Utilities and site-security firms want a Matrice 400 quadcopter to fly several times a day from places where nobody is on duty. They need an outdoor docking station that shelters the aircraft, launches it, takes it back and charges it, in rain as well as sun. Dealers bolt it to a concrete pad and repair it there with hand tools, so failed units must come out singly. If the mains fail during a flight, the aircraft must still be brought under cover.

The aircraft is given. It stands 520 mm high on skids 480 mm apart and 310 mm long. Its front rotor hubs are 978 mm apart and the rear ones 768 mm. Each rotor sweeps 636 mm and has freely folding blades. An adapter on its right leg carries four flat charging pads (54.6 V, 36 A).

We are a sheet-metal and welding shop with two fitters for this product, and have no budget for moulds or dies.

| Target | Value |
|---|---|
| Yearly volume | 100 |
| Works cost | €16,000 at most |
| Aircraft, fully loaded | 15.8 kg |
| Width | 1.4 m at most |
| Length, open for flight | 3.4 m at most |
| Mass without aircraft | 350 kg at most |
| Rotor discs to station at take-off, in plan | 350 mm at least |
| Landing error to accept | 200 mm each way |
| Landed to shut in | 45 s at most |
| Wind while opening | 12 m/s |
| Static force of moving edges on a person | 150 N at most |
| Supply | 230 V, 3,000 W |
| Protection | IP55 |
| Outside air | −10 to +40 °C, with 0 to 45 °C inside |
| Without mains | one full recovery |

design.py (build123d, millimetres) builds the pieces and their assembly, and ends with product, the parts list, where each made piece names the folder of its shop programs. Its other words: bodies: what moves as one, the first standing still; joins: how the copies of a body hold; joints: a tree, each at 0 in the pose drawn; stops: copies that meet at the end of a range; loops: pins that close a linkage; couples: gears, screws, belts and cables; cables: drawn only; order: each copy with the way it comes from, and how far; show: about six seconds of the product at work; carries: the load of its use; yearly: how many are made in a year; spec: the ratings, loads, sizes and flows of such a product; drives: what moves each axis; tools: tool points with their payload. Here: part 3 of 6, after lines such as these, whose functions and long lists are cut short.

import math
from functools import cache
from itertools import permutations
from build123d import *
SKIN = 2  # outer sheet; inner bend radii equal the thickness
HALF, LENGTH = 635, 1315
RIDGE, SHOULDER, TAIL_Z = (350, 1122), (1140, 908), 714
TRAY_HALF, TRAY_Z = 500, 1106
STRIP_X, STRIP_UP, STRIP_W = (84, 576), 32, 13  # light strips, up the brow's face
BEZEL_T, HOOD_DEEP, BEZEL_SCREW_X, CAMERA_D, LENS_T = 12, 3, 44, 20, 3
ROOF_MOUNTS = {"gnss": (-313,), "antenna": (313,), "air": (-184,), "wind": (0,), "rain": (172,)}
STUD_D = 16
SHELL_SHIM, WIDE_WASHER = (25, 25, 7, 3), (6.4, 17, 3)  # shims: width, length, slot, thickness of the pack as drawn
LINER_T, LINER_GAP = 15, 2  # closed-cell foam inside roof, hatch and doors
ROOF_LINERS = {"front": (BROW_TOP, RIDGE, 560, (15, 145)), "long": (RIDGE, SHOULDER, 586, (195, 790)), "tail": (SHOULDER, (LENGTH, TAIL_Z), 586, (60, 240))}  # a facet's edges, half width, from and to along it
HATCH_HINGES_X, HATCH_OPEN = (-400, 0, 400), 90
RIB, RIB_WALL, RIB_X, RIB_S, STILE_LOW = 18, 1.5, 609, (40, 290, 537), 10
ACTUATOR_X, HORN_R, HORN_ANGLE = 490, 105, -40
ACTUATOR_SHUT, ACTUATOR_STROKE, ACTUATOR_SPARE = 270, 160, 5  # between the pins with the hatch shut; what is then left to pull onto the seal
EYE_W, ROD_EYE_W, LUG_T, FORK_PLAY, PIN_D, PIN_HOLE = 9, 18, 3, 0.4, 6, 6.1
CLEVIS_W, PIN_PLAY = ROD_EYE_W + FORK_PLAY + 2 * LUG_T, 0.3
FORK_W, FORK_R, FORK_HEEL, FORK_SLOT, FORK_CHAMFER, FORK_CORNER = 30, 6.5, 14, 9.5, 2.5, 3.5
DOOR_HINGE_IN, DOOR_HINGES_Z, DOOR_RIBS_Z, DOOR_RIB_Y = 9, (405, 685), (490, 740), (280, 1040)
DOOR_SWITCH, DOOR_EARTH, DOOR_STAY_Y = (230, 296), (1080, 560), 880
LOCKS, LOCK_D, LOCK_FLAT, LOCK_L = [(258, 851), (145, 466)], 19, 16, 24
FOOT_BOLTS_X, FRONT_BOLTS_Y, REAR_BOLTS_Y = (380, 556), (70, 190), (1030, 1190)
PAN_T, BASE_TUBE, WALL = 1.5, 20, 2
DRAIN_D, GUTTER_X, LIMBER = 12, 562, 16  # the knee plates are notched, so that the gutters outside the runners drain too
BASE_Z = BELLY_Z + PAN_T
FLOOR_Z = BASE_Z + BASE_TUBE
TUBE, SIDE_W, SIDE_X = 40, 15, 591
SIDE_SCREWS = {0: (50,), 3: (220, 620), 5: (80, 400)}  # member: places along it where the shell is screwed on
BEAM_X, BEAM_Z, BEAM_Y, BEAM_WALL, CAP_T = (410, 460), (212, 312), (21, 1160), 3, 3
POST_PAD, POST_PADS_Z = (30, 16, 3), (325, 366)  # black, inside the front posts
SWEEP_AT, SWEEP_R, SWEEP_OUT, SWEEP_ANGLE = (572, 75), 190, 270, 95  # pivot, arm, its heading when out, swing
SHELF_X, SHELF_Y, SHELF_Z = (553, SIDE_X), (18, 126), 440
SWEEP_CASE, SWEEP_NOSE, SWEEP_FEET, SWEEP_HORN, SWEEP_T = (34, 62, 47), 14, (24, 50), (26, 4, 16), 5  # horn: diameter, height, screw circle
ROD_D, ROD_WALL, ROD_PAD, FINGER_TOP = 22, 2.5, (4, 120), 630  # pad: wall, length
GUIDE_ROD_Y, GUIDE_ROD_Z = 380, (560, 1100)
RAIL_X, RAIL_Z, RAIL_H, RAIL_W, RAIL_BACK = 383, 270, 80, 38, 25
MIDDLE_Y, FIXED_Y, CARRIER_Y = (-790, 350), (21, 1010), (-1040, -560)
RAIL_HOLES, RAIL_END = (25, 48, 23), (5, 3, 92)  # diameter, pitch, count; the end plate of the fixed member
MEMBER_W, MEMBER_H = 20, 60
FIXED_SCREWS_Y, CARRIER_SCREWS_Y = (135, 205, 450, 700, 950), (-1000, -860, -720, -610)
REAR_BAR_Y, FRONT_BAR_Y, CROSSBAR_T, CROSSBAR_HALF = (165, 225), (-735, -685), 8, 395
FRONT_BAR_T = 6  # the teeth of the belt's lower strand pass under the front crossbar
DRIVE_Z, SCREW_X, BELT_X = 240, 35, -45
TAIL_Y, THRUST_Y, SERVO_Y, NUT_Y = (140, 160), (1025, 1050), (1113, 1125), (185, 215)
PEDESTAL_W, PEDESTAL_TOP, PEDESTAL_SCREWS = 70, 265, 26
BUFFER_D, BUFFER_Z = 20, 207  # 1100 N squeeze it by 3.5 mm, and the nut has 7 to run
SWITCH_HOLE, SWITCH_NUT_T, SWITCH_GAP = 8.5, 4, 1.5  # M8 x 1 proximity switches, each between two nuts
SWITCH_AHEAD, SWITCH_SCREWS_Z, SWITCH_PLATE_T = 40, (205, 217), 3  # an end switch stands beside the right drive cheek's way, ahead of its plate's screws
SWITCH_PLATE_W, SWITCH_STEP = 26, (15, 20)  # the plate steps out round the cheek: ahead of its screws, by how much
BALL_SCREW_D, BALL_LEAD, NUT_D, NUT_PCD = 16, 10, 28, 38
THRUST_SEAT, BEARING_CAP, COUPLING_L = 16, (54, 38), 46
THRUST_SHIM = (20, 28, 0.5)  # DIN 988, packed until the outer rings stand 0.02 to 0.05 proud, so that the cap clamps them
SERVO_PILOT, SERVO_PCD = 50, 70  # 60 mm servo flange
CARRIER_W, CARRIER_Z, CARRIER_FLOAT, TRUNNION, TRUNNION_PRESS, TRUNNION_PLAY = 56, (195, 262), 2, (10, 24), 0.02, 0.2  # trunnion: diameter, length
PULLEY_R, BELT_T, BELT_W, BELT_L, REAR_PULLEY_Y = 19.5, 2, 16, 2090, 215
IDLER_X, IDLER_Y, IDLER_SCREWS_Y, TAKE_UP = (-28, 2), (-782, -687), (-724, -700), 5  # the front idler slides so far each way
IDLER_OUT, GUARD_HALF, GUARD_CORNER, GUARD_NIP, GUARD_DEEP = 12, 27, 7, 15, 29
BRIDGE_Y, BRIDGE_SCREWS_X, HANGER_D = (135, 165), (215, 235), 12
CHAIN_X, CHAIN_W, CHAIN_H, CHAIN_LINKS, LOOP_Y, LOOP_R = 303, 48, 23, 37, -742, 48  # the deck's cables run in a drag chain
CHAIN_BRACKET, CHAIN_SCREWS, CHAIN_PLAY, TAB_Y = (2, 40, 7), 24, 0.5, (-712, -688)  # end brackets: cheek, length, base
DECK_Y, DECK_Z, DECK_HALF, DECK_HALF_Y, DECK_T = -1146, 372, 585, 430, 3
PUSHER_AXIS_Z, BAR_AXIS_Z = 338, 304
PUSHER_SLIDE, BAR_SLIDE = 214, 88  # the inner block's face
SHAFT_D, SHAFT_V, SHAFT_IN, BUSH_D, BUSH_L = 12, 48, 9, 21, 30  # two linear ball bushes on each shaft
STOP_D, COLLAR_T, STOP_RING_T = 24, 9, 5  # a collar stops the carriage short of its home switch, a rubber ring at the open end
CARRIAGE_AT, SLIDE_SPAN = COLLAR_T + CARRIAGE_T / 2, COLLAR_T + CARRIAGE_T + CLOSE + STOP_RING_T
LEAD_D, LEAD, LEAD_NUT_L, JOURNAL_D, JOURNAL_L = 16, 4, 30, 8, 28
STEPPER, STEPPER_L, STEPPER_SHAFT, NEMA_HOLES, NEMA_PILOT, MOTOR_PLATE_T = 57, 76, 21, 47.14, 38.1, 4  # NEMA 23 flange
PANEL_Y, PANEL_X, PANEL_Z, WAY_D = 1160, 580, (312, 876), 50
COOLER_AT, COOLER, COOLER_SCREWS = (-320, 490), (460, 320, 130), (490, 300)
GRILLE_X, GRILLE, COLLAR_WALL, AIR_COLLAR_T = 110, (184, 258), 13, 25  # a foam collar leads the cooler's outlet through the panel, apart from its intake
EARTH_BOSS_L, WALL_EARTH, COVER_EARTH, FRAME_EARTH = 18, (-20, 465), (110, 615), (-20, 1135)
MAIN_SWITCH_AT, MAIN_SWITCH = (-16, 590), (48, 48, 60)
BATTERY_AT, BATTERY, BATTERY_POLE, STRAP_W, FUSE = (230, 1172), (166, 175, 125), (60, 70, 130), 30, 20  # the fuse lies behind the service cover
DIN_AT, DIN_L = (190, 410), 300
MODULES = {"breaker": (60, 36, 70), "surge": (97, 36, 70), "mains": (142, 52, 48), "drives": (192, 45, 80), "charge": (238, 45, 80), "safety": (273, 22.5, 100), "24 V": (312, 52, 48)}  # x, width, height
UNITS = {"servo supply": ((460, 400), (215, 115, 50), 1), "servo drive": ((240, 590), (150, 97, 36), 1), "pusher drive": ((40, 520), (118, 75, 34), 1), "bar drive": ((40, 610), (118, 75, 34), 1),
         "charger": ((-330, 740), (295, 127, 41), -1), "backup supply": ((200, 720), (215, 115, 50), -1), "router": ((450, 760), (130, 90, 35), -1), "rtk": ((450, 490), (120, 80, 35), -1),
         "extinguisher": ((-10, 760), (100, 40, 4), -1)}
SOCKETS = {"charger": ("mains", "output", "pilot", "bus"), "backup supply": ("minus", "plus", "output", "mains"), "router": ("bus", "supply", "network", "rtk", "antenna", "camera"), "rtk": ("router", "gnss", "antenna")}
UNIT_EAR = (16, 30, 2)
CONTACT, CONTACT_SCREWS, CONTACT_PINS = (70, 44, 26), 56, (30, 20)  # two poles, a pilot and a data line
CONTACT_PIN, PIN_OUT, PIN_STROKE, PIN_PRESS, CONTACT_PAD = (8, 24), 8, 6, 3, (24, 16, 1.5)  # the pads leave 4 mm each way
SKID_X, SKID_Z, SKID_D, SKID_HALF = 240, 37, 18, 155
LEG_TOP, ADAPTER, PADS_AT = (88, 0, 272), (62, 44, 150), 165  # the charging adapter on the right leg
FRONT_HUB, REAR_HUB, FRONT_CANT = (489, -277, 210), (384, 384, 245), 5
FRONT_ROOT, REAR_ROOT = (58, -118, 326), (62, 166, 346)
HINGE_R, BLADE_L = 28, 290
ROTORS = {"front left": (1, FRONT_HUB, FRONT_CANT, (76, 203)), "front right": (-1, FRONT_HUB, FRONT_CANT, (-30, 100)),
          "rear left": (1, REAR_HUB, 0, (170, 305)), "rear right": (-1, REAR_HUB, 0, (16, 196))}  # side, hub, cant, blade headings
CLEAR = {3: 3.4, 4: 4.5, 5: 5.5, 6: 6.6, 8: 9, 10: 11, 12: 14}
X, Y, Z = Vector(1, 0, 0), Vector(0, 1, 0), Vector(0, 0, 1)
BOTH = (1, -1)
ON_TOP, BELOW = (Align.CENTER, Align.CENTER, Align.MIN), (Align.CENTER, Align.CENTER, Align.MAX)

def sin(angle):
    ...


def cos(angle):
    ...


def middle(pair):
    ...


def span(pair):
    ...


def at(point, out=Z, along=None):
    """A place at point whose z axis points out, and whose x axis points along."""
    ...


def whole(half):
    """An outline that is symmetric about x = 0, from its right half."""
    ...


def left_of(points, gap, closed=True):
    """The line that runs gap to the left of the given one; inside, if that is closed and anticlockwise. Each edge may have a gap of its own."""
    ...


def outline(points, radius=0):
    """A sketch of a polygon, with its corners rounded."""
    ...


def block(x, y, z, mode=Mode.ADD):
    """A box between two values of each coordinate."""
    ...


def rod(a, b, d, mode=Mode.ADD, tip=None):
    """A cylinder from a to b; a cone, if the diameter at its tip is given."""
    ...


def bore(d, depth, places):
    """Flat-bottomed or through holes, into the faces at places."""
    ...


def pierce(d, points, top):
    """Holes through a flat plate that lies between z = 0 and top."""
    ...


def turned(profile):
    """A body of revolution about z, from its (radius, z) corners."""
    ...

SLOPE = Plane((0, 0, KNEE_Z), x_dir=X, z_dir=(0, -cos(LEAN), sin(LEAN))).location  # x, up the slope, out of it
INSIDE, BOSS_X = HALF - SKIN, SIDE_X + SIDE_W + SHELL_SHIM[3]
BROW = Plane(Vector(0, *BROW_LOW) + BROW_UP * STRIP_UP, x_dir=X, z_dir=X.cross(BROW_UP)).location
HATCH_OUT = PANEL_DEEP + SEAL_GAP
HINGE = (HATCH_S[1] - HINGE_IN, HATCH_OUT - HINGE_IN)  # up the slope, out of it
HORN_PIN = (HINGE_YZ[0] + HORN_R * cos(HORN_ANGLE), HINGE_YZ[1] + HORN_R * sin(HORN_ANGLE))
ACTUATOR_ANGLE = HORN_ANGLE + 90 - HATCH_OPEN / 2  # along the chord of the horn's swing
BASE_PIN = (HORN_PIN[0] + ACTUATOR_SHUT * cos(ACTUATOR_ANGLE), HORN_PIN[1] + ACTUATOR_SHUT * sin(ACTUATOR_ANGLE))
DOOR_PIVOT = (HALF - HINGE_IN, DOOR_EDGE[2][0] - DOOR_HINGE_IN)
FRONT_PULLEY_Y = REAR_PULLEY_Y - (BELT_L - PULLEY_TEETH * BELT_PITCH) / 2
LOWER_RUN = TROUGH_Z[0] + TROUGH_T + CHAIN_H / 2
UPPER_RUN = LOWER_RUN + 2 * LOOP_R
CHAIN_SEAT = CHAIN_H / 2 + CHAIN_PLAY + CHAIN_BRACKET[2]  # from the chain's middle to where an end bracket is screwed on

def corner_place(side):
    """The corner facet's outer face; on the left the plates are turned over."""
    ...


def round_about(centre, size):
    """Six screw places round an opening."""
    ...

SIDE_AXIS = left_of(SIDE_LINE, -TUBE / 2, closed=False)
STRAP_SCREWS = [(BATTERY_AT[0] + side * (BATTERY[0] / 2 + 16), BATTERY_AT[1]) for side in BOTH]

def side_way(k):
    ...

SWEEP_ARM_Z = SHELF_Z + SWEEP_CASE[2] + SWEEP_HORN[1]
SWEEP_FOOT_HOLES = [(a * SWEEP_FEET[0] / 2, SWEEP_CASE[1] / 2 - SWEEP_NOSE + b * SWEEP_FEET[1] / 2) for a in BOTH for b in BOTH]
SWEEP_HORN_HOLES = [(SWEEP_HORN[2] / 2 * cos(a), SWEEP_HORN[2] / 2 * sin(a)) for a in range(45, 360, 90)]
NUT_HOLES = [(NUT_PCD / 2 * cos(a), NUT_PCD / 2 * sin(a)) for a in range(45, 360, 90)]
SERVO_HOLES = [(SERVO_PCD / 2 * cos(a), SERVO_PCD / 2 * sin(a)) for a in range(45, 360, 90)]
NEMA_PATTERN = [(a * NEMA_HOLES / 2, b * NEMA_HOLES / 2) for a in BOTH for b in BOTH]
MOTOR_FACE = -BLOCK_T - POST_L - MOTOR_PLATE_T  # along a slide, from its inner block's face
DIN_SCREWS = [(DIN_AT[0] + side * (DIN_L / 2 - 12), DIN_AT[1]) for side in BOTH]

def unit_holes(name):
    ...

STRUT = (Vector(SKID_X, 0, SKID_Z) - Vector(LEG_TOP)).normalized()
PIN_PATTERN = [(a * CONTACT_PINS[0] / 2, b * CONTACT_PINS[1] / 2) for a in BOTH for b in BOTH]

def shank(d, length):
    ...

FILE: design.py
def hexagon_nut(d, af, high):
    with BuildPart() as part:
        with BuildSketch():
            RegularPolygon(af / 2, 6, major_radius=False)
            Circle(d / 2, mode=Mode.SUBTRACT)
        extrude(amount=high)
    return part.part


def make_hinge_nut():
    return hexagon_nut(6, 10, 5.2)


def make_earth_nut():
    return hexagon_nut(5, 8, 4.7)


def make_thin_nut():
    return hexagon_nut(6, 10, 3)


def make_switch_nut():
    return hexagon_nut(8, 13, SWITCH_NUT_T)


def make_bearing_nut():
    return hexagon_nut(12, 18, 6)


def make_stud_nut():
    return hexagon_nut(STUD_D, 24, 8)


def make_lock_nut():
    return hexagon_nut(LOCK_D, 22, 3)


def make_gland_nut():
    return hexagon_nut(20, 24, 5)


def ring(inner, outer, low, high):
    with BuildPart() as part:
        turned([(inner / 2, low), (outer / 2, low), (outer / 2, high), (inner / 2, high)])
    return part.part


def make_wide_washer():  # DIN 7349 M6
    return ring(*WIDE_WASHER[:2], 0, WIDE_WASHER[2])


def make_shim(wide, long, slot, t):
    """A pack of slotted shims; the slot opens toward -y."""
    with BuildPart() as part:
        with BuildSketch():
            RectangleRounded(wide, long, 2)
            with Locations((0, -long / 2)):
                SlotCenterToCenter(long, slot, rotation=90, mode=Mode.SUBTRACT)
        extrude(amount=t)
    return part.part


def make_thrust_shim():  # DIN 988
    inner, outer, t = THRUST_SHIM
    return ring(inner, outer - 0.1, 0, t)


def make_post_pad():
    with BuildPart() as part:
        Box(*POST_PAD, align=ON_TOP)
        chamfer(part.edges().group_by(Axis.Z)[-1], 2)
    return part.part


def make_foot_washer():
    return ring(10.5, 20, 0, 2)


def make_idler_washer():
    return ring(6.4, 12, 0, 1.6)


def make_trunnion():  # ISO 2338
    with BuildPart() as part:
        Cylinder(TRUNNION[0] / 2, TRUNNION[1], align=ON_TOP)
        chamfer(part.edges().filter_by(GeomType.CIRCLE), 1)
    return part.part


def make_jack_screw():  # ISO 4017 M6 x 50
    with BuildPart() as part:
        with BuildSketch():
            RegularPolygon(5, 6, major_radius=False)
        extrude(amount=4)
        turned([*shank(6, 50), (3, 0), (0, 0)])
    return part.part


def make_standoff():
    return ring(3, 4.2, 0, 8)


def make_clinch_nut(d):
    neck, body = {4: (5.4, 7.9), 5: (6.4, 8.7)}[d]
    with BuildPart() as part:
        turned([(d / 2, -0.9), (neck / 2, -0.9), (neck / 2, 0), (body / 2, 0), (body / 2, 2), (d / 2, 2)])
    return part.part


def make_clip():  # DIN 6799, 5
    with BuildPart() as part:
        add(ring(5, 11, 0, 0.7))
        block((0, 6), (-2.05, 2.05), (0, 0.7), Mode.SUBTRACT)
    return part.part


BEARINGS = {608: (8, 12.5, 22, 7), 6000: (10, 15.1, 26, 8), 7001: (12, 17.1, 28, 8)}


def make_inner_ring(number):
    bore_d, between, _, wide = BEARINGS[number]
    return ring(bore_d, between, 0, wide)


def make_outer_ring(number):
    _, between, outside, wide = BEARINGS[number]
    with BuildPart() as part:
        turned([(between / 2 + 0.05, 0.3), (outside / 2 - 2, 0.3), (outside / 2 - 2, 0), (outside / 2, 0), (outside / 2, wide), (outside / 2 - 2, wide), (outside / 2 - 2, wide - 0.3), (between / 2 + 0.05, wide - 0.3)])
    return part.part


def eye_bolt(length):
    """The eye lies about x; the shank points to -z."""
    with BuildPart() as part:
        rod((-EYE_W / 2, 0, 0), (EYE_W / 2, 0, 0), 13)
        rod((0, 0, 0), (0, 0, -length), 6)
        rod((-EYE_W, 0, 0), (EYE_W, 0, 0), PIN_D + 0.05, Mode.SUBTRACT)
    return part.part


def make_hatch_eye():
    return eye_bolt(70)


def make_door_eye():
    return eye_bolt(25)


def make_lock_barrel():
    with BuildPart() as part:
        rod((0, 0, 0), (0, 0, 1 - LOCK_L), LOCK_D)
        block((-LOCK_FLAT / 2, LOCK_FLAT / 2), (-20, 20), (-LOCK_L, 0), Mode.INTERSECT)
        turned([(0, 0), (14, 0), (14, 1.5), (11, 5), (0, 5)])
        bore(13, LOCK_L + 5, [Pos(0, 0, 5)])
    return part.part


def make_lock_plug():
    with BuildPart() as part:
        rod((0, 0, 4.5), (0, 0, -LOCK_L), 12.9)
        block((-4, 4), (-4, 4), (-LOCK_L - SKIN, -LOCK_L))
        block((-0.7, 0.7), (-3.5, 3.5), (-6, 4.5), Mode.SUBTRACT)
        bore(5, 10, [at((0, 0, -LOCK_L - SKIN), -Z)])
    return part.part


# ================================================================ Bought: rails, screws, motors
RACE_X, RACE_R = 12, 4
RAIL_HOLES_Y = [MIDDLE_Y[0] + 57 + k * RAIL_HOLES[1] for k in range(RAIL_HOLES[2])]
RAIL_THREADS = [(y, side) for ys in (FRONT_BAR_Y, REAR_BAR_Y) for y in (ys[0] + 10, ys[1] - 10) for side in BOTH]


def make_middle_member():
    """The rail's I-section; y is that of the cabinet, with the drawer out."""
    with BuildPart() as part:
        block((-RAIL_W / 2, RAIL_W / 2), MIDDLE_Y, (-RAIL_H / 2, RAIL_H / 2))
        for side in BOTH:
            block((side * 3, side * RAIL_W), MIDDLE_Y, (-MEMBER_H / 2, MEMBER_H / 2), Mode.SUBTRACT)
            for up in BOTH:
                rod((side * RACE_X, MIDDLE_Y[0], up * MEMBER_H / 2), (side * RACE_X, MIDDLE_Y[1], up * MEMBER_H / 2), 2 * RACE_R)
        bore(RAIL_HOLES[0], 6, [at((3, y, 0), X) for y in RAIL_HOLES_Y])
        bore(6, 12, [at((0, y, side * RAIL_H / 2), Z * side) for y, side in RAIL_THREADS])
    return part.part


def nested_member(side, ys, screws):
    back = RAIL_BACK
    with BuildPart() as part:
        block((side * (back - MEMBER_W), side * back), ys, (0.05 - MEMBER_H / 2, MEMBER_H / 2 - 0.05))
        block((0, side * (back - 8)), ys, (-20, 20), Mode.SUBTRACT)
        for up in BOTH:
            rod((side * RACE_X, ys[0], up * MEMBER_H / 2), (side * RACE_X, ys[1], up * MEMBER_H / 2), 2 * RACE_R + 0.1, Mode.SUBTRACT)
        bore(8, 8, [at((side * back, y, 0), X * side) for y in screws])
        if side > 0:
            block((back - RAIL_END[0], back), (ys[0], ys[0] + RAIL_END[1]), (-RAIL_END[2] / 2, RAIL_END[2] / 2))
    return part.part


def make_fixed_member():
    return nested_member(1, FIXED_Y, FIXED_SCREWS_Y)


def make_deck_member():
    return nested_member(-1, CARRIER_Y, CARRIER_SCREWS_Y)


BALL_THREAD = THRUST_Y[0] - TAIL_Y[1] + 2  # from the thrust block's front to the tail's shoulder


def make_ball_screw():
    """z = 0 is the thrust block's front; the thread runs forward along +z."""
    shoulder, tail = THRUST_SEAT - span(THRUST_Y), 10.01 / 2  # m5, tight in the floating bearing
    with BuildPart() as part:
        turned([(0, -51), (5, -51), (5, -36), (6, -36), (6, shoulder), (8, shoulder), (8, BALL_THREAD - 3), (7, BALL_THREAD - 3), (7, BALL_THREAD), (tail, BALL_THREAD), (tail, BALL_THREAD + 11), (0, BALL_THREAD + 11)])
    return part.part


def flange_nut(flats, thick, length, holes):
    """The flange lies under z = 0, the body above."""
    with BuildPart() as part:
        rod((0, 0, -thick), (0, 0, 0), 48)
        block((-30, 30), (-flats / 2, flats / 2), (-thick, 0), Mode.INTERSECT)
        rod((0, 0, 0), (0, 0, length), NUT_D)
        bore(16, length + thick, [Pos(0, 0, length)])
        bore(CLEAR[5], thick, [Pos(*p) for p in holes])
    return part.part


def make_ball_nut():
    return flange_nut(40, 10, 47, NUT_HOLES)


def make_lead_nut():
    return flange_nut(30, 5, LEAD_NUT_L, [(side * NUT_PCD / 2, 0) for side in BOTH])


def make_lead_screw():
    r, j = LEAD_D / 2, JOURNAL_D / 2
    with BuildPart() as part:
        turned([(0, -JOURNAL_L), (j, -JOURNAL_L), (j, 0), (5.5, 0), (5.5, 1), (r, 1), (r, SLIDE_SPAN - 1), (5.5, SLIDE_SPAN - 1), (5.5, SLIDE_SPAN), (j, SLIDE_SPAN), (j, SLIDE_SPAN + 8), (0, SLIDE_SPAN + 8)])
    return part.part


def make_guide_shaft():
    with BuildPart() as part:
        Cylinder((SHAFT_D - 0.02) / 2, SLIDE_SPAN + 2 * SHAFT_IN - 0.4, align=ON_TOP)
        chamfer(part.edges().filter_by(GeomType.CIRCLE), 0.5)
    return part.part


def make_slide_bush():
    with BuildPart() as part:
        add(ring(SHAFT_D + 0.01, BUSH_D - 0.02, -BUSH_L, 0))
        chamfer(part.edges().filter_by(GeomType.CIRCLE), 0.4)
    return part.part


def make_clamp_coupling():
    with BuildPart() as part:
        add(ring(JOURNAL_D, 20, -12.5, 12.5))
        block((0, 10), (-0.5, 0.5), (-12.5, 12.5), Mode.SUBTRACT)
    return part.part


def make_bellows_coupling():
    """The motor's hub lies toward -z, the ring with the detents on the screw's side."""
    end = COUPLING_L / 2
    with BuildPart() as part:
        folds = [(r, z + k) for z in range(-10, 2, 3) for r, k in ((12, 0), (14.5, 1.5))]
        turned([(7, -end), (15, -end), (15, -10.5), *folds, (12, 2), (17.5, 2.5), (17.5, 12), (15, 12), (15, end), (5, end), (5, 3), (7, 3)])
    return part.part


def make_servo_case():
    """The flange's face is z = 0; the shaft points along +z."""
    with BuildPart() as part:
        Box(60, 60, 142, align=BELOW)
        chamfer(part.edges().filter_by(Axis.Z), 3)
        bore(12, 134, [Pos(1.04 * x, 1.04 * y, -8) for x, y in SERVO_HOLES])
        bore(CLEAR[5], 8, [Pos(*p) for p in SERVO_HOLES])
        rod((0, 0, 0), (0, 0, 3), SERVO_PILOT)
        for z in (-85, -125):
            block((-11, 11), (30, 42), (z - 10, z + 10))  # power and brake, encoder sockets
        bore(14.1, 103, [Pos(0, 0, 3)])
    return part.part


def make_servo_shaft():
    with BuildPart() as part:
        rod((0, 0, -99.9), (0, 0, 30), 14)
    return part.part


def make_stepper_case():
    with BuildPart() as part:
        Box(STEPPER, STEPPER, STEPPER_L, align=BELOW)
        chamfer(part.edges().filter_by(Axis.Z), 2.5)
        rod((0, 0, 0), (0, 0, 1.6), NEMA_PILOT)
        block((STEPPER / 2, STEPPER / 2 + 8), (-18, 2), (8 - STEPPER_L, 28 - STEPPER_L))  # socket
        bore(JOURNAL_D + 0.1, STEPPER_L + 2, [Pos(0, 0, 2)])
        bore(4, 8, [Pos(*p) for p in NEMA_PATTERN])
    return part.part


def make_stepper_shaft():
    with BuildPart() as part:
        rod((0, 0, -STEPPER_L - STEPPER_SHAFT), (0, 0, STEPPER_SHAFT), JOURNAL_D)
    return part.part


def make_sweeper_case():
    """It stands on z = 0, with its output on the z axis."""
    wide, long, high = SWEEP_CASE
    with BuildPart() as part:
        block((-wide / 2, wide / 2), (-SWEEP_NOSE, long - SWEEP_NOSE), (0, high))
        fillet(part.edges().filter_by(Axis.Z), 3)
        bore(12.1, 20, [Pos(0, 0, high)])
        bore(3, 8, [at((x, y, 0), -Z) for x, y in SWEEP_FOOT_HOLES])
    return part.part


def make_sweeper_horn():
    """Its face is z = 0."""
    d, high, _ = SWEEP_HORN
    with BuildPart() as part:
        turned([(0, -high - 19.9), (6, -high - 19.9), (6, 0.2 - high), (d / 2, 0.2 - high), (d / 2, 0), (0, 0)])
        bore(3, high, [Pos(*p) for p in SWEEP_HORN_HOLES])
    return part.part


def make_idler_wheel():
    with BuildPart() as part:
        w = BELT_W / 2 + 1
        turned([(7.05, -w - 2), (22, -w - 2), (22, -w), (PULLEY_R, -w), (PULLEY_R, w), (22, w), (22, w + 2), (7.05, w + 2)])
    return part.part


def make_idler_core():
    return ring(8.2, 14, BELT_X - IDLER_X[0], IDLER_OUT)


def make_belt():
    with BuildPart() as part:
        with BuildSketch():
            SlotCenterToCenter(REAR_PULLEY_Y - FRONT_PULLEY_Y, 2 * (PULLEY_R + BELT_T))
            SlotCenterToCenter(REAR_PULLEY_Y - FRONT_PULLEY_Y, 2 * PULLEY_R, mode=Mode.SUBTRACT)
        extrude(amount=BELT_W / 2, both=True)
    return part.part


def make_drag_chain():
    """Hinged links, open between their crossbars."""
    fixed, moving = (middle(ys) + CHAIN_BRACKET[1] / 2 for ys in (BRIDGE_Y, TAB_Y))
    with BuildPart() as part:
        with BuildLine(Plane.YZ) as way:
            Line((fixed, LOWER_RUN), (LOOP_Y, LOWER_RUN))
            ThreePointArc((LOOP_Y, LOWER_RUN), (LOOP_Y - LOOP_R, LOWER_RUN + LOOP_R), (LOOP_Y, UPPER_RUN))
            Line((LOOP_Y, UPPER_RUN), (moving, UPPER_RUN))
        with BuildSketch(Plane.XZ.offset(-fixed)):
            with Locations((0, LOWER_RUN)):
                Rectangle(CHAIN_W, CHAIN_H)
                Rectangle(CHAIN_W - 10, CHAIN_H - 6, mode=Mode.SUBTRACT)
        sweep(path=way.wire())
        hinges = [Plane(way.wire() @ (k / CHAIN_LINKS), x_dir=X, z_dir=way.wire() % (k / CHAIN_LINKS)) for k in range(1, CHAIN_LINKS)]
        with Locations(*hinges):
            Box(CHAIN_W - 10, CHAIN_H + 10, 18, mode=Mode.SUBTRACT)
            with GridLocations(CHAIN_W, 0, 2, 1):
                Box(3, CHAIN_H + 10, 1.5, mode=Mode.SUBTRACT)
    return part.part


def make_chain_bracket():
    """It is screwed on by its face at z = 0; its cheeks take the last link."""
    cheek, length, base = CHAIN_BRACKET
    inside = CHAIN_W + 2 * CHAIN_PLAY
    with BuildPart() as part:
        Box(inside + 2 * cheek, length, CHAIN_SEAT + CHAIN_H / 3, align=BELOW)
        with Locations((0, 0, -base)):
            Box(inside, length, CHAIN_H, align=BELOW, mode=Mode.SUBTRACT)
        bore(4, base, [Pos(side * CHAIN_SCREWS / 2, 0) for side in BOTH])
    return part.part


def make_buffer():
    r, high = BUFFER_D / 2, NUT_Y[0] - TAIL_Y[1]
    with BuildPart() as part:
        turned([(0, -10), (3, -10), (3, 0), (r, 0), (r, high - 2), (r - 2, high), (0, high)])
    return part.part


def make_proximity_switch():
    """Its sensing face is z = 0."""
    with BuildPart() as part:
        turned([(0, 0), (4, 0), (4, -45), (2.5, -45), (2.5, -50), (0, -50)])
    return part.part

def make_actuator_case():
    """The rear pin lies along x; the rod comes out along +z, and the motor lies toward -y."""
    with BuildPart() as part:
        rod((-ROD_EYE_W / 2, 0, 0), (ROD_EYE_W / 2, 0, 0), 18)
        block((-ROD_EYE_W / 2, ROD_EYE_W / 2), (-9, 9), (0, 20))
        with BuildSketch(Plane.XY.offset(20)):
            with Locations((0, -18)):
                SlotCenterToCenter(36, 40, rotation=90)
        extrude(amount=32)
        rod((0, 0, 52), (0, 0, ACTUATOR_SHUT - 32), 32)
        rod((0, -36, 52), (0, -36, 125), 38)
        bore(ROD_EYE_W + 0.1, ACTUATOR_SHUT + ACTUATOR_SPARE - 32 - 54, [Pos(0, 0, ACTUATOR_SHUT - 32)])
        rod((-10, 0, 0), (10, 0, 0), PIN_D + 0.1, Mode.SUBTRACT)
    return part.part


def make_actuator_rod():
    with BuildPart() as part:
        rod((0, 0, 55), (0, 0, ACTUATOR_SHUT + 8), ROD_EYE_W)
        rod((-10, 0, ACTUATOR_SHUT), (10, 0, ACTUATOR_SHUT), PIN_D + 0.1, Mode.SUBTRACT)
    return part.part


# ================================================================ Bought: instruments and electrics
def on_stud(profile):
    """A roof instrument, with its M16 stud below z = 0."""
    turned([(0, -14), (STUD_D / 2, -14), (STUD_D / 2, 0), *profile])


def make_antenna():
    with BuildPart() as part:
        on_stud([(27, 0), (27, 27), (24, 30), (15.5, 30), (14.5, 76), (12.5, 78), (0, 78)])
    return part.part


def make_air_sensor():
    with BuildPart() as part:
        on_stud([(13, 0), (13, 8), (11, 8), (11, 11), (13, 11), (13, 19), (11, 21), (0, 21)])
    return part.part


def make_rain_sensor():
    with BuildPart() as part:
        on_stud([(54, 0), (54, 5), (74, 6), (76, 14), (81, 14), (81, 23), (77, 27), (0, 27)])
    return part.part


def make_rain_dome():
    with BuildPart() as part:
        turned([(0, 27), (52, 27), (44, 36), (24, 39), (0, 40)])
    return part.part


def make_wind_body():
    with BuildPart() as part:
        on_stud([(23, 0), (23, 60), (21, 65), (13, 72), (12, 86), (0, 86)])
        bore(6.1, 30, [Pos(0, 0, 86)])
    return part.part


def make_wind_cups():
    with BuildPart() as part:
        turned([(0, 57), (3, 57), (3, 87), (14, 87), (14, 106), (3, 123), (0, 124)])
        for turn in (20, 140, 260):
            centre, open_to = Vector(48 * cos(turn), 48 * sin(turn), 101), Vector(sin(turn), -cos(turn), 0)
            rod((0, 0, 101), centre * 0.55 + Z * 45.45 - open_to * 3, 7)
            with BuildPart(mode=Mode.PRIVATE) as cup:
                turned([(0, -30), (12, -22), (21, -10), (24, 0), (22.5, 0), (19.6, -9.4), (11, -21), (0, -28)])
            add(at(centre, open_to, Z) * cup.part)
    return part.part


def make_camera():
    with BuildPart() as part:
        turned([(0, -30), (11.5, -30), (11.5, 0), (CAMERA_D / 2 - 0.05, 0), (CAMERA_D / 2 - 0.05, 9), (7, 9), (7, 8), (0, 8.8)])
    return part.part


def lamp(length, width):
    with BuildPart() as part:
        Box(length, width, 6, align=BELOW)
    return part.part


def make_light_strip():
    return lamp(span(STRIP_X) - 20, 12)


def make_corner_lamp():
    return lamp(20, 12)


def make_charging_contact():
    """Its back is z = 0."""
    with BuildPart() as part:
        Box(*CONTACT, align=ON_TOP)
        fillet(part.edges().filter_by(Axis.Z), 4)
        bore(4, 10, [at((side * CONTACT_SCREWS / 2, 0, 0), -Z) for side in BOTH])
        bore(CONTACT_PIN[0] + 0.1, CONTACT_PIN[1] - PIN_OUT + PIN_STROKE, [Pos(x, y, CONTACT[2]) for x, y in PIN_PATTERN])
    return part.part


def make_contact_pin():
    """Its domed tip is z = 0."""
    with BuildPart() as part:
        Cylinder(CONTACT_PIN[0] / 2, CONTACT_PIN[1], align=BELOW)
        fillet(part.edges().sort_by(Axis.Z)[-1], 2)
    return part.part


def make_charging_pad():
    with BuildPart() as part:
        Box(*CONTACT_PAD, align=ON_TOP)
    return part.part


def make_stop_ring():
    return ring(SHAFT_D, STOP_D, 0, STOP_RING_T)


def make_stop_collar():
    with BuildPart() as part:
        add(ring(SHAFT_D - 0.02, STOP_D, 0, COLLAR_T))
        block((-0.5, 0.5), (-STOP_D, 0), (0, COLLAR_T), Mode.SUBTRACT)
    return part.part


def make_grommet():
    r = WAY_D / 2
    with BuildPart() as part:
        turned([(r - 3, -2 - SKIN), (r + 3, -2 - SKIN), (r + 3, -SKIN), (r, -SKIN), (r, 0), (r + 3, 0), (r + 3, 2), (r - 3, 2)])
    return part.part


def make_drain_plug():
    """A duckbill valve: water leaves, and none comes in."""
    r = DRAIN_D / 2
    with BuildPart() as part:
        turned([(0, -12), (2, -12), (r - 1, -3.5), (r + 2.5, -3.5), (r + 2.5, -PAN_T), (r, -PAN_T), (r, 0), (r + 1.5, 0), (r, 1), (r - 2, 1), (r - 2, -3), (0, -10)])
    return part.part


def panel_unit(name, ribs):
    """A cased unit whose back lies on z = 0, with its terminals or sockets along one end."""
    length, wide, high = UNITS[name][1]
    with BuildPart() as part:
        Box(length, wide, high, align=ON_TOP)
        block((length / 2 - 14, length / 2), (-wide / 2, wide / 2), (high / 2, high), Mode.SUBTRACT)
        with Locations((length / 2 - 7, 0, high / 2)):
            if name in SOCKETS:
                with GridLocations(0, wide / len(SOCKETS[name]), 1, len(SOCKETS[name])):
                    Cylinder(6.5, 10, align=ON_TOP)
            else:
                with GridLocations(0, 10, 1, wide // 10 - 2):
                    Box(10, 8, 10, align=ON_TOP)
        with Locations((-10, 0, high)):
            with GridLocations(0, wide / (ribs + 1), 1, ribs):
                Box(length - 50, 4, 3, align=BELOW, mode=Mode.SUBTRACT)
        if name in SOCKETS:
            Box(length + 2 * UNIT_EAR[0], *UNIT_EAR[1:], align=ON_TOP)
            pierce(CLEAR[4], [(x, 0) for x in unit_holes(name)], UNIT_EAR[2])
        else:
            bore(4, 8, [at((x, 0, 0), -Z) for x in unit_holes(name)])
    return part.part


def make_servo_supply():
    return panel_unit("servo supply", 9)


def make_backup_supply():
    return panel_unit("backup supply", 9)


def make_servo_drive():
    return panel_unit("servo drive", 6)


def make_stepper_drive():
    return panel_unit("bar drive", 5)


def make_charger():
    return panel_unit("charger", 10)


def make_router():
    return panel_unit("router", 3)


def make_rtk_base():
    return panel_unit("rtk", 2)


def make_extinguisher():
    with BuildPart() as part:
        Box(*UNITS["extinguisher"][1], align=ON_TOP)
        rod((0, 0, 0), (0, 0, 20), 36)
        with Locations((0, 0, 85)):
            Sphere(72)
        bore(4, 4, [at((x, 0, 0), -Z) for x in unit_holes("extinguisher")])
    return part.part


def make_din_rail():  # EN 60715, 35 x 7.5
    with BuildPart() as part:
        section = whole([(13.5, 0), (13.5, 6.5), (17.5, 6.5), (17.5, 7.5), (12.5, 7.5), (12.5, 1)])
        extrude(Plane.YZ * outline(section), DIN_L / 2, both=True)
        pierce(CLEAR[4], [(x - DIN_AT[0], 0) for x, z in DIN_SCREWS], 1)
    return part.part


def din_module(name):
    """Its hooks reach behind the rail's lips."""
    _, wide, high = MODULES[name]
    with BuildPart() as part:
        section = whole([(17.5, 7.5), (17.5, 6.5), (16.9, 6.5), (16.9, 5), (18.5, 3), (43, 3), (43, high - 22), (22.5, high - 22), (22.5, high)][::-1])
        extrude(Plane.YZ * outline(section), wide / 2, both=True)
    return part.part


def make_main_breaker():
    with BuildPart() as part:
        add(din_module("breaker"))
        block((-14, 14), (-4, 4), (70, 78))
    return part.part


def make_surge_protector():
    return din_module("surge")


def make_safety_relay():
    return din_module("safety")


def make_contactor():
    return din_module("drives")


def make_terminal_row():
    return din_module("mains")


POLES = [(-side * BATTERY_POLE[0], *BATTERY_POLE[1:]) for side in BOTH]  # plus, minus


def make_battery():
    with BuildPart() as part:
        Box(*BATTERY, align=ON_TOP)
        fillet(part.edges(), 3)
        for pole in POLES:
            rod((*pole[:2], BATTERY[2]), pole, 12)
        bore(5, 9, [Pos(pole) for pole in POLES])
    return part.part


def make_battery_fuse():
    with BuildPart() as part:
        Cylinder(FUSE / 2, FUSE, align=ON_TOP)
        rod((0, 0, 0), (0, 0, -7), 5)
    return part.part


def make_cooler():
    """Its flange lies on z = 0; the cold side is below."""
    with BuildPart() as part:
        Box(*COOLER, align=BELOW)
        Box(COOLER_SCREWS[0] + 24, COOLER[1] + 28, 3, align=ON_TOP)
        Box(*COOLER[:2], 25, align=ON_TOP)
        with GridLocations(2 * GRILLE_X, 0, 2, 1):
            with Locations((0, 0, 25), (0, 0, 4 - COOLER[2])):
                with GridLocations(0, 22, 1, 12):
                    Box(180, 12, 4, align=BELOW, mode=Mode.SUBTRACT)
        pierce(CLEAR[5], round_about((0, 0), COOLER_SCREWS), 3)
    return part.part


def make_stop_button():
    with BuildPart() as part:
        turned([(0, -14), (11, -14), (11, 0), (15, 0), (15, 10), (10, 10), (10, 18), (20, 18), (20, 26), (14, 32), (0, 33)])
    return part.part


def make_stop_contacts():
    with BuildPart() as part:
        block((-15, 15), (-20, 20), (-48, -SKIN))
        bore(22, 13, [Pos(0, 0, -SKIN)])
    return part.part


def make_main_switch():
    """Its plate, and the grip that takes a padlock."""
    with BuildPart() as part:
        with BuildSketch():
            RectangleRounded(64, 64, 5)
        extrude(amount=8)
        turned([(0, -14), (11, -14), (11, 8), (26, 8), (24, 18), (0, 18)])
        block((-6, 6), (-24, 24), (18, 34))
    return part.part


def make_main_contacts():
    with BuildPart() as part:
        with Locations((0, 0, -SKIN)):
            Box(*MAIN_SWITCH, align=BELOW)
        bore(22, 13, [Pos(0, 0, -SKIN)])
    return part.part


def make_gland():
    with BuildPart() as part:
        add(hexagon_nut(11, 24, 18))
        turned([(5.5, -10), (10, -10), (10, 0), (11.5, 0), (11.5, 20), (8, 26), (5.5, 26)])
    return part.part


# ================================================================ The aircraft, which the dock holds; its outside only
HULL_SIDE = [(-100, 268), (-40, 254), (85, 222), (166, 210), (186, 310), (190, 380), (184, 396), (-22, 473), (-112, 473), (-126, 340), (-132, 300)]
HULL_PLAN = [(40, -134), (75, -98), (77, 40), (72, 192)]
HULL_FRONT = [(62, 205), (77, 290), (77, 385), (66, 425), (66, 478)]
LAMP_OUT = 34
BATTERY_SEAM = [(-20, 490), (-14, 460), (40, 381), (110, 391), (195, 378), (195, 490)]
HULL_SCREWS, GILL_RIBS = [(-45, 357), (89, 331), (128, 338)], (402, 414, 426, 438)
SLEEVE_RIBS, BELL_VENTS = 10, 12


@cache
def hull():
    with BuildPart() as part:
        extrude(Plane.YZ * outline(HULL_SIDE, 7), 80, both=True)
        extrude(outline(whole(HULL_PLAN), 9), 500, mode=Mode.INTERSECT)
        extrude(Plane.XZ * outline(whole(HULL_FRONT)), 250, both=True, mode=Mode.INTERSECT)
    return part.part


def hub_place(side, hub, cant):
    return Pos(side * hub[0], hub[1], hub[2]) * Rot(cant, 0, 0)


def arm_points(root, hub, cant):
    """Where an arm leaves the hull, and where it meets its motor pod."""
    return Vector(root), (hub_place(1, hub, cant) * Pos(0, 0, 72 if cant else 64)).position


@cache
def make_fuselage():
    with BuildPart() as part:
        add(hull())
        extrude(Plane.YZ * outline(BATTERY_SEAM), 90, both=True, mode=Mode.SUBTRACT)
        for side in BOTH:
            for high in ((345, 392), (398, 448)):  # corner radar windows
                with Locations(at((side * 55, -112, middle(high)), Vector(side, -1, 0).normalized())):
                    Box(22, span(high), 22, mode=Mode.SUBTRACT)
            # cooling outlets, the sockets under them, and the shoulder's gill
            for window, deep in (([(70, 300), (112, 326), (168, 322), (162, 286), (82, 282)], 60), ([(74, 272), (160, 276), (154, 236), (92, 242)], 56), ([(-70, 452), (-62, 452), (-44, 388), (-52, 388)], 62)):
                extrude(Plane.YZ.offset(side * deep) * outline(window, 2), side * 30, mode=Mode.SUBTRACT)
            for z in (292, 302, 312):
                block((side * 55, side * 70), (80, 166), (z, z + 3))
            for z in GILL_RIBS:
                block((side * 61, side * 65), (-75, -40), (z, z + 3))
            for y in (98, 122):  # the sockets' caps
                block((side * 55, side * 64), (y, y + 18), (252, 269))
            for y, z in HULL_SCREWS:
                rod((side * 72, y, z), (side * 80, y, z), 7, Mode.SUBTRACT)
                rod((side * 71, y, z), (side * 74, y, z), 5)
            rod((side * 60, 152, 228), (side * 60, 152, 208), 20, tip=16)  # the tail's bumper
            for centre, r in (((side * 38, -106, 457), 15), ((side * 58, -36, 463), 14)):  # vision cameras
                with Locations(centre):
                    Sphere(r)
            rod((side * 38, -130, 457), (side * 38, -117, 457), 13, Mode.SUBTRACT)
            block((side * 60, side * 88), (-22, 24), (252, 292))  # leg socket
            for root, hub, cant in ((FRONT_ROOT, FRONT_HUB, FRONT_CANT), (REAR_ROOT, REAR_HUB, 0)):
                a, b = (Vector(side * p.X, p.Y, p.Z) for p in arm_points(root, hub, cant))
                way = (b - a).normalized()
                rod(a - way * 12, a + way * 62, 60, tip=54)  # folding hinge
                knuckle = a + way * 42 + Z.cross(way) * (27 * side * (1 if hub[1] < 0 else -1))
                rod(knuckle - Z * 30, knuckle + Z * 30, 14)
                for z in (-30, 14):  # its two eyes, and the pin's heads
                    rod(knuckle + Z * z, knuckle + Z * (z + 16), 21)
                rod(knuckle - Z * 34, knuckle + Z * 34, 10)
        block((62, 84), (-100, -72), (438, 466))  # the dock's power-button actuator
        for y in (-94, -78):
            rod((84, y, 444), (87, y, 444), 7)
    return part.part


def make_flight_battery():
    with BuildPart() as part:
        add(hull())
        extrude(Plane.YZ * outline(BATTERY_SEAM), 90, both=True, mode=Mode.INTERSECT)
        for side in BOTH:  # the seam round it
            extrude(Plane.YZ.offset(side * 60) * outline(BATTERY_SEAM[:5] + left_of(BATTERY_SEAM[:5], 2.5, closed=False)[::-1]), side * 30, mode=Mode.SUBTRACT)
    return part.part


def make_lidar():
    with BuildPart() as part:
        turned([(0, 0), (40, 0), (40, 8), (35, 10), (33, 24), (25, 36), (12, 41), (0, 42)])
        for side in BOTH:
            rod((side * 33, 2, 1), (side * 36, 2, 46), 22, tip=17)
    return part.part


def arm(root, hub, cant, front):
    a, b = arm_points(root, hub, cant)
    way, place = (b - a).normalized(), hub_place(1, hub, cant)
    out = Vector(way.X, way.Y, 0).normalized()
    with BuildPart() as part:
        rod(a + way * 62, a + way * 78, 48)
        rod(a + way * 78, a + way * 122, 42, tip=38)  # locking sleeve
        with Locations(at(a + way * 71, way)):
            with PolarLocations(24, SLEEVE_RIBS):
                Box(4, 6, 12)
        rod(a + way * 122, b, 27)
        rod(b - way * (105 if front else 62), b, 35)
        with Locations(at(b - way * 44, Z.cross(way).normalized(), way)):  # the pod's clamp screw
            Cylinder(3, 40, mode=Mode.SUBTRACT)
            Cylinder(3.5, 30)
        if front:  # the slot in its clip
            with Locations(at(b - way * 84, Z.cross(way).normalized(), way)):
                with Locations((0, 0, 18), (0, 0, -18)):
                    Box(30, 7, 6, mode=Mode.SUBTRACT)
        with BuildPart(mode=Mode.PRIVATE) as pod:
            turned([(0, 44), (40, 44), (40, 49), (31, 54), (29, 86), (24, 91), (0, 91)])
            if front:
                rod(out * 19 + Z * 70, out * 24 + Z * 138, 24, tip=17)  # link antenna
                with BuildSketch(Plane(Z * 72, x_dir=Z, z_dir=out)):
                    SlotOverall(36, 20)
                extrude(amount=LAMP_OUT)
            else:
                rod(out * 11 + Z * 70, out * 11 + Z * 129, 44)  # satellite antenna
        add(place * pod.part)
    return part.part


def make_front_left_arm():
    return arm(FRONT_ROOT, FRONT_HUB, FRONT_CANT, True)


def make_front_right_arm():
    return mirror(make_front_left_arm(), Plane.YZ)


def make_rear_left_arm():
    return arm(REAR_ROOT, REAR_HUB, 0, False)


def make_rear_right_arm():
    return mirror(make_rear_left_arm(), Plane.YZ)


def make_arm_lamp():
    with BuildPart() as part:
        with BuildSketch():
            SlotOverall(30, 14)
        extrude(amount=2.5)
    return part.part


def make_motor_stator():
    with BuildPart() as part:
        turned([(0, 20), (34, 20), (34, 40), (40, 40), (40, 44), (0, 44)])
    return part.part


def make_motor_bell():
    """With the propeller's yoke and the two pins that the blades fold on."""
    with BuildPart() as part:
        turned([(0, 9), (30, 9), (41, 15), (41, 39.5), (34.1, 39.5), (34.1, 19.9), (0, 19.9)])
        with Locations((0, 0, 12)):
            with PolarLocations(39, BELL_VENTS):
                Box(10, 11, 10, mode=Mode.SUBTRACT)
        rod((0, 0, -5), (0, 0, 10), 18)
        with BuildSketch(Plane.XY.offset(-5)):
            SlotCenterToCenter(2 * HINGE_R, 20)
        extrude(amount=3)
        for side in BOTH:
            rod((side * HINGE_R, 0, -3), (side * HINGE_R, 0, 12), 6)
    return part.part


def aerofoil(chord, thick):
    return Wire([Edge.make_spline([Vector(side * chord / 2 * cos(a), side * thick / 2 * sin(a)) for a in range(0, 181, 30)]) for side in BOTH])


def blade(hand):
    """Along +x from its pin: radius, chord, thickness, twist, sweep, height."""
    rows = [(6, 17, 6, 0, 0, 2), (26, 22, 5, 8, 0, 2), (70, 52, 5, 17, 3, 2), (130, 50, 4, 12, 3, 1), (210, 37, 3, 8, 0, 0), (265, 25, 2.4, 6, -4, -3), (BLADE_L, 12, 2, 5, -9, -11)]
    with BuildPart() as part:
        add(Solid.make_loft([Plane.YZ.offset(r) * Pos(hand * sweep, high) * Rot(0, 0, hand * twist) * aerofoil(chord, thick) for r, chord, thick, twist, sweep, high in rows]))
        rod((0, 0, -2), (0, 0, 6), 22)
        bore(6.05, 8, [Pos(0, 0, 6)])
    return part.part


def make_left_blade():
    return blade(1)


def make_right_blade():
    return blade(-1)


def landing_leg(module):
    top, low, way = Vector(LEG_TOP), Vector(SKID_X, 0, SKID_Z), STRUT
    with BuildPart() as part:
        rod(top, low, 20)
        rod(top - way * 10, top + way * 55, 30)
        rod(low - way * 34, low, 23)
        rod(low - Y * 15, low + Y * 15, 23.5)
        rod(low - Y * (SKID_HALF - 10), low + Y * (SKID_HALF - 10), SKID_D)
        for side in BOTH:
            extrude(Plane.XZ.offset(-side * SKID_HALF) * outline([(SKID_X + x, z) for x, z in whole([(11, 0), (17, 22), (17, 48), (9, 58)])], 3), side * 30)
            # each foot is slit, and clamped on the tube by two screws; its end has a hexagon socket
            block((SKID_X - 1.5, SKID_X + 1.5), (side * (SKID_HALF - 30), side * SKID_HALF), (SKID_Z + 12, SKID_Z + 22), Mode.SUBTRACT)
            bore(7, 5, [at(low + Vector(16 * k, side * (SKID_HALF - y), 14), X * k) for k in BOTH for y in (8, 22)])
            with BuildSketch(Plane(low + Y * (side * SKID_HALF), x_dir=Z, z_dir=Y * side)):
                RegularPolygon(9, 6)
            extrude(amount=-6, mode=Mode.SUBTRACT)
        if module:  # the charging adapter
            with Locations(at(top + way * 135, way, Y)):
                Box(*ADAPTER)
            with Locations(at(top + way * 88 + way.cross(Y) * -18, way, Y)):
                Box(78, 50, 62)
        block((0, 88), (-40, 40), (200, 300), Mode.SUBTRACT)
    return part.part


def make_left_leg():
    return landing_leg(False)


def make_right_leg():
    return mirror(landing_leg(True), Plane.YZ)


GIMBAL_Y, CAMERA_Z = -200, 146


def make_gimbal_mount():
    """The sprung lattice under the nose."""
    with BuildPart() as part:
        rod((-34, -134, 322), (34, -134, 322), 11)
        rod((0, GIMBAL_Y, 221), (0, GIMBAL_Y, 268), 48)
        rod((-56, -188, 266), (56, -188, 266), 9)
        for side in BOTH:
            on = lambda x, y, z: Vector(side * x, y, z)
            for d, path in ((10, [on(28, -134, 322), on(50, -188, 266)]), (7.5, [on(50, -188, 266), on(98, -215, 250)]), (8, [on(50, -188, 266), on(108, -62, 243)]),
                            (7, [on(98, -215, 229), on(15, -200, 240)]), (6.5, [on(98, -215, 229), on(108, -62, 222)]), (6, [on(108, -62, 222), on(10, -185, 230)]), (5.5, [on(75, -133, 256), on(4, -180, 258)])):
                rod(*path, d)
            for centre in (on(98, -215, 239), on(108, -62, 232)):  # dampers
                rod(centre - Z * 15, centre + Z * 16, 17)
                rod(centre, centre + Z * 28, 4)
        add(make_fuselage(), mode=Mode.SUBTRACT)
    return part.part


def make_gimbal_arm():
    with BuildPart() as part:
        extrude(Plane.YZ * outline([(-205, 221), (-205, 212), (-166, 210), (-128, 181), (-128, 150), (-108, 150), (-108, 190), (-158, 221)], 3), 14, both=True)
        rod((0, -134, CAMERA_Z), (0, -96, CAMERA_Z), 54)
        block((-58, 58), (-140, -126), (CAMERA_Z - 14, CAMERA_Z + 14))
        for side in BOTH:
            with BuildSketch(Plane.YZ.offset(side * 44)):
                with Locations((-168, CAMERA_Z)):
                    SlotCenterToCenter(56, 32)
            extrude(amount=side * 16)
    return part.part


def make_payload():
    with BuildPart() as part:
        block((-44, 44), (-250, -146), (110, 192))
        fillet(part.edges(), 9)
        extrude(Plane.XY.offset(80) * outline(whole([(34, -240), (34, -160)]), 6), 31)
        rod((0, -241, 95), (0, -234, 95), 20, Mode.SUBTRACT)
    return part.part


def make_payload_window():
    with BuildPart() as part:
        extrude(Plane.XZ.offset(250) * outline(whole([(35, 119), (35, 179)]), 5), 1.5)
    return part.part


# ================================================================ Where each copy stands: right before left, front before rear
def cross_plane(side, y, t):
    """Where a plate of thickness t lies that was drawn in x and z; y is its front face."""
    return at((0, y + t, 0), -Y, X) if side > 0 else at((0, y, 0), Y, -X)


def both_ways(z, t):
    """A flat plate on the right, and turned over on the left."""
    return [Pos(0, 0, z), Pos(0, 0, z + t) * Rot(0, 180, 0)]


def clevis(place):
    return [place * Pos(0, 0, z) for z in (CLEVIS_W / 2 - LUG_T, -CLEVIS_W / 2)]


def pinned(places, fork):
    return [place * Pos(0, 0, -fork / 2) for place in places]


def on_screw(y):
    return at((SCREW_X, y, DRIVE_Z), -Y, X)


def ends(slide):
    return [slide, slide * Pos(0, 0, SLIDE_SPAN) * Rot(0, 180, 0)]


def on_legs(carriages, half, holes):
    return [place * at((side * half, up, along), X * side) for place in carriages for side in BOTH for along, up in holes]


def on_panel(p, side=1):
    return at((p[0], PANEL_Y + SKIN * (side > 0), p[1]), Y * side, X * -side)


def unit_place(name):
    return on_panel(UNITS[name][0], UNITS[name][2])


def on_rail(*names):
    return [on_panel((MODULES[name][0], DIN_AT[1])) for name in names]


def on_wall(p, out=0, side=1):
    return at((p[0], LENGTH + out, p[1]), Y * side)


def on_tray(*kinds):
    return [Pos(x, RIDGE[0], TRAY_Z) for kind in kinds for x in ROOF_MOUNTS[kind]]


def under_roof(name):
    a, b = (Vector(0, *p) for p in ROOF_LINERS[name][:2])
    return at(a, X.cross(b - a).normalized(), X) * Pos(0, 0, -SKIN - LINER_T)


def behind_corner(side, deep, t):
    return corner_place(side) * Pos(0, 0, -deep - t if side > 0 else deep)


def lamp_place(side):
    root, pod = arm_points(FRONT_ROOT, FRONT_HUB, FRONT_CANT)
    way = Vector(side * (pod - root).X, (pod - root).Y, 0).normalized()
    return at(way * LAMP_OUT + Z * 72, way, Z)


HERE, DECK, AIR = Pos(), Pos(0, DECK_Y, 0), Pos(0, DECK_Y, DECK_Z)
TIE_Z, RIB_OUT = middle((BASE_Z, FLOOR_Z)), HATCH_OUT - SKIN - RIB / 2
OVER_RAIL, UNDER_RAIL = RAIL_Z + RAIL_H / 2 + CROSSBAR_T, RAIL_Z - RAIL_H / 2 - FRONT_BAR_T
BEAMS = [at((side * middle(BEAM_X), BEAM_Y[0], middle(BEAM_Z)), Y) for side in BOTH]
GUIDE_RODS = [Pos(side * (SIDE_X - ROD_D / 2), GUIDE_ROD_Y, GUIDE_ROD_Z[0]) for side in BOTH]
SWEEP_CASES = [Pos(side * SWEEP_AT[0], SWEEP_AT[1], SHELF_Z) for side in BOTH]
SWEEP_ARMS = [Pos(side * SWEEP_AT[0], SWEEP_AT[1], SWEEP_ARM_Z) * Rot(0, 0, 90 + side * (SWEEP_OUT - SWEEP_ANGLE - 90)) for side in BOTH]
FOOT_BOLTS = [Pos(side * x, y, BASE_Z) for ys in (FRONT_BOLTS_Y, REAR_BOLTS_Y) for side in BOTH for x in FOOT_BOLTS_X for y in ys]
FLOOR_NUTS = [(x, middle(BRIDGE_Y)) for x in BRIDGE_SCREWS_X] + [(side * x, y) for side in BOTH for x, y in STRAP_SCREWS]
TAIL, THRUST = at((SCREW_X, TAIL_Y[1], DRIVE_Z), Y, -X), on_screw(THRUST_Y[0])
THRUST_BEARINGS = [on_screw(THRUST_Y[1] - THRUST_SEAT / 2), on_screw(THRUST_Y[1])]
SWITCH_PLATES = [at((SCREW_X + PEDESTAL_W / 2, middle(ys), middle(SWITCH_SCREWS_Z) - way * SWITCH_PLATE_W / 2), Z * way) for ys, way in zip((TAIL_Y, THRUST_Y), BOTH)]
END_SWITCHES = [(middle(ys) + way * SWITCH_AHEAD, middle(SWITCH_SCREWS_Z)) for ys, way in zip((TAIL_Y, THRUST_Y), BOTH)]
RAILS = [Pos(side * RAIL_X, 0, RAIL_Z) * Rot(0, 90 - side * 90, 0) for side in BOTH]
PULLEYS = [at((BELT_X, y, DRIVE_Z), -X) for y in (FRONT_PULLEY_Y, REAR_PULLEY_Y)]
HALVES = [DECK, DECK * Rot(0, 0, 180)]
OUTWARD = [X, -X, -Y, Y]
SLIDES = [DECK * at(way * start + Z * z, way, Z.cross(way)) for way, start, z in zip(OUTWARD, [PUSHER_SLIDE] * 2 + [BAR_SLIDE] * 2, [PUSHER_AXIS_Z] * 2 + [BAR_AXIS_Z] * 2)]
SLIDE_BEARINGS = [end * Pos(0, 0, -7) for slide in SLIDES for end in ends(slide)]
CARRIAGES = [slide * Pos(0, 0, CARRIAGE_AT) for slide in SLIDES]
MOTORS = [slide * Pos(0, 0, MOTOR_FACE) for slide in SLIDES[0::2]]
BARS = [place * Pos(0, BAR_SLIDE + CARRIAGE_AT) for place in HALVES[::-1]]
SHELL_POINTS = [tuple(Vector(0, *SIDE_AXIS[k]) + side_way(k).normalized() * along)[1:] for k, row in SIDE_SCREWS.items() for along in row]
SHELL_SEATS = [at((side * SIDE_X, y, z), X * -side) for side in BOTH for y, z in SHELL_POINTS]
SHIM_WAYS = [side_way(k).normalized().cross(X) for k, row in SIDE_SCREWS.items() for _ in row]  # toward the middle of the side frame
STRIPS = [BROW * Pos(side * middle(STRIP_X), 0, -SKIN) for side in BOTH]
HINGES = [SLOPE * at((x, *HINGE), X) for x in HATCH_HINGES_X] + [at((side * DOOR_PIVOT[0], DOOR_PIVOT[1], z), Z * -side, Y) for side in BOTH for z in DOOR_HINGES_Z]
DOOR_EYES = [at((side * DOOR_PIVOT[0], DOOR_PIVOT[1], z), X * side, Z) for side in BOTH for z in DOOR_HINGES_Z]
STAY_EYES = [at((side * (INSIDE - RIB), DOOR_STAY_Y, DOOR_RIBS_Z[0]), X * -side) for side in BOTH]
BASE_PINS = [at((side * ACTUATOR_X, *BASE_PIN), X) for side in BOTH]
HINGE_PINS = pinned([hinge * Rot(0, 180 * (k in (4, 5)), 0) for k, hinge in enumerate(HINGES)], FORK_W)  # a door's pins go in from between its hinges
ACTUATOR_PINS = pinned(BASE_PINS + [at((side * ACTUATOR_X, *HORN_PIN), X) for side in BOTH], CLEVIS_W)
ROD_WAY = Vector(0, -cos(ACTUATOR_ANGLE), -sin(ACTUATOR_ANGLE))
ACTUATORS = [at((side * ACTUATOR_X, *BASE_PIN), ROD_WAY, X) for side in BOTH]
LOCK_PLACES = [at((side * HALF, y, z), X * side) for side in BOTH for y, z in LOCKS]
BATTERIES = [Pos(side * BATTERY_AT[0], BATTERY_AT[1], FLOOR_Z + SKIN) for side in BOTH]
EARTH_BOSSES = [on_wall(WALL_EARTH, -SKIN, -1), on_wall(COVER_EARTH, SKIN, -1), *(at((side * INSIDE, *DOOR_EARTH), X * -side) for side in BOTH)]
HUBS = [AIR * hub_place(side, hub, cant) for side, hub, cant, _ in ROTORS.values()]
YOKES = [(first + second - 180) / 2 for *_, (first, second) in ROTORS.values()]
BELLS = [hub * Rot(0, 0, yoke) for hub, yoke in zip(HUBS, YOKES)]
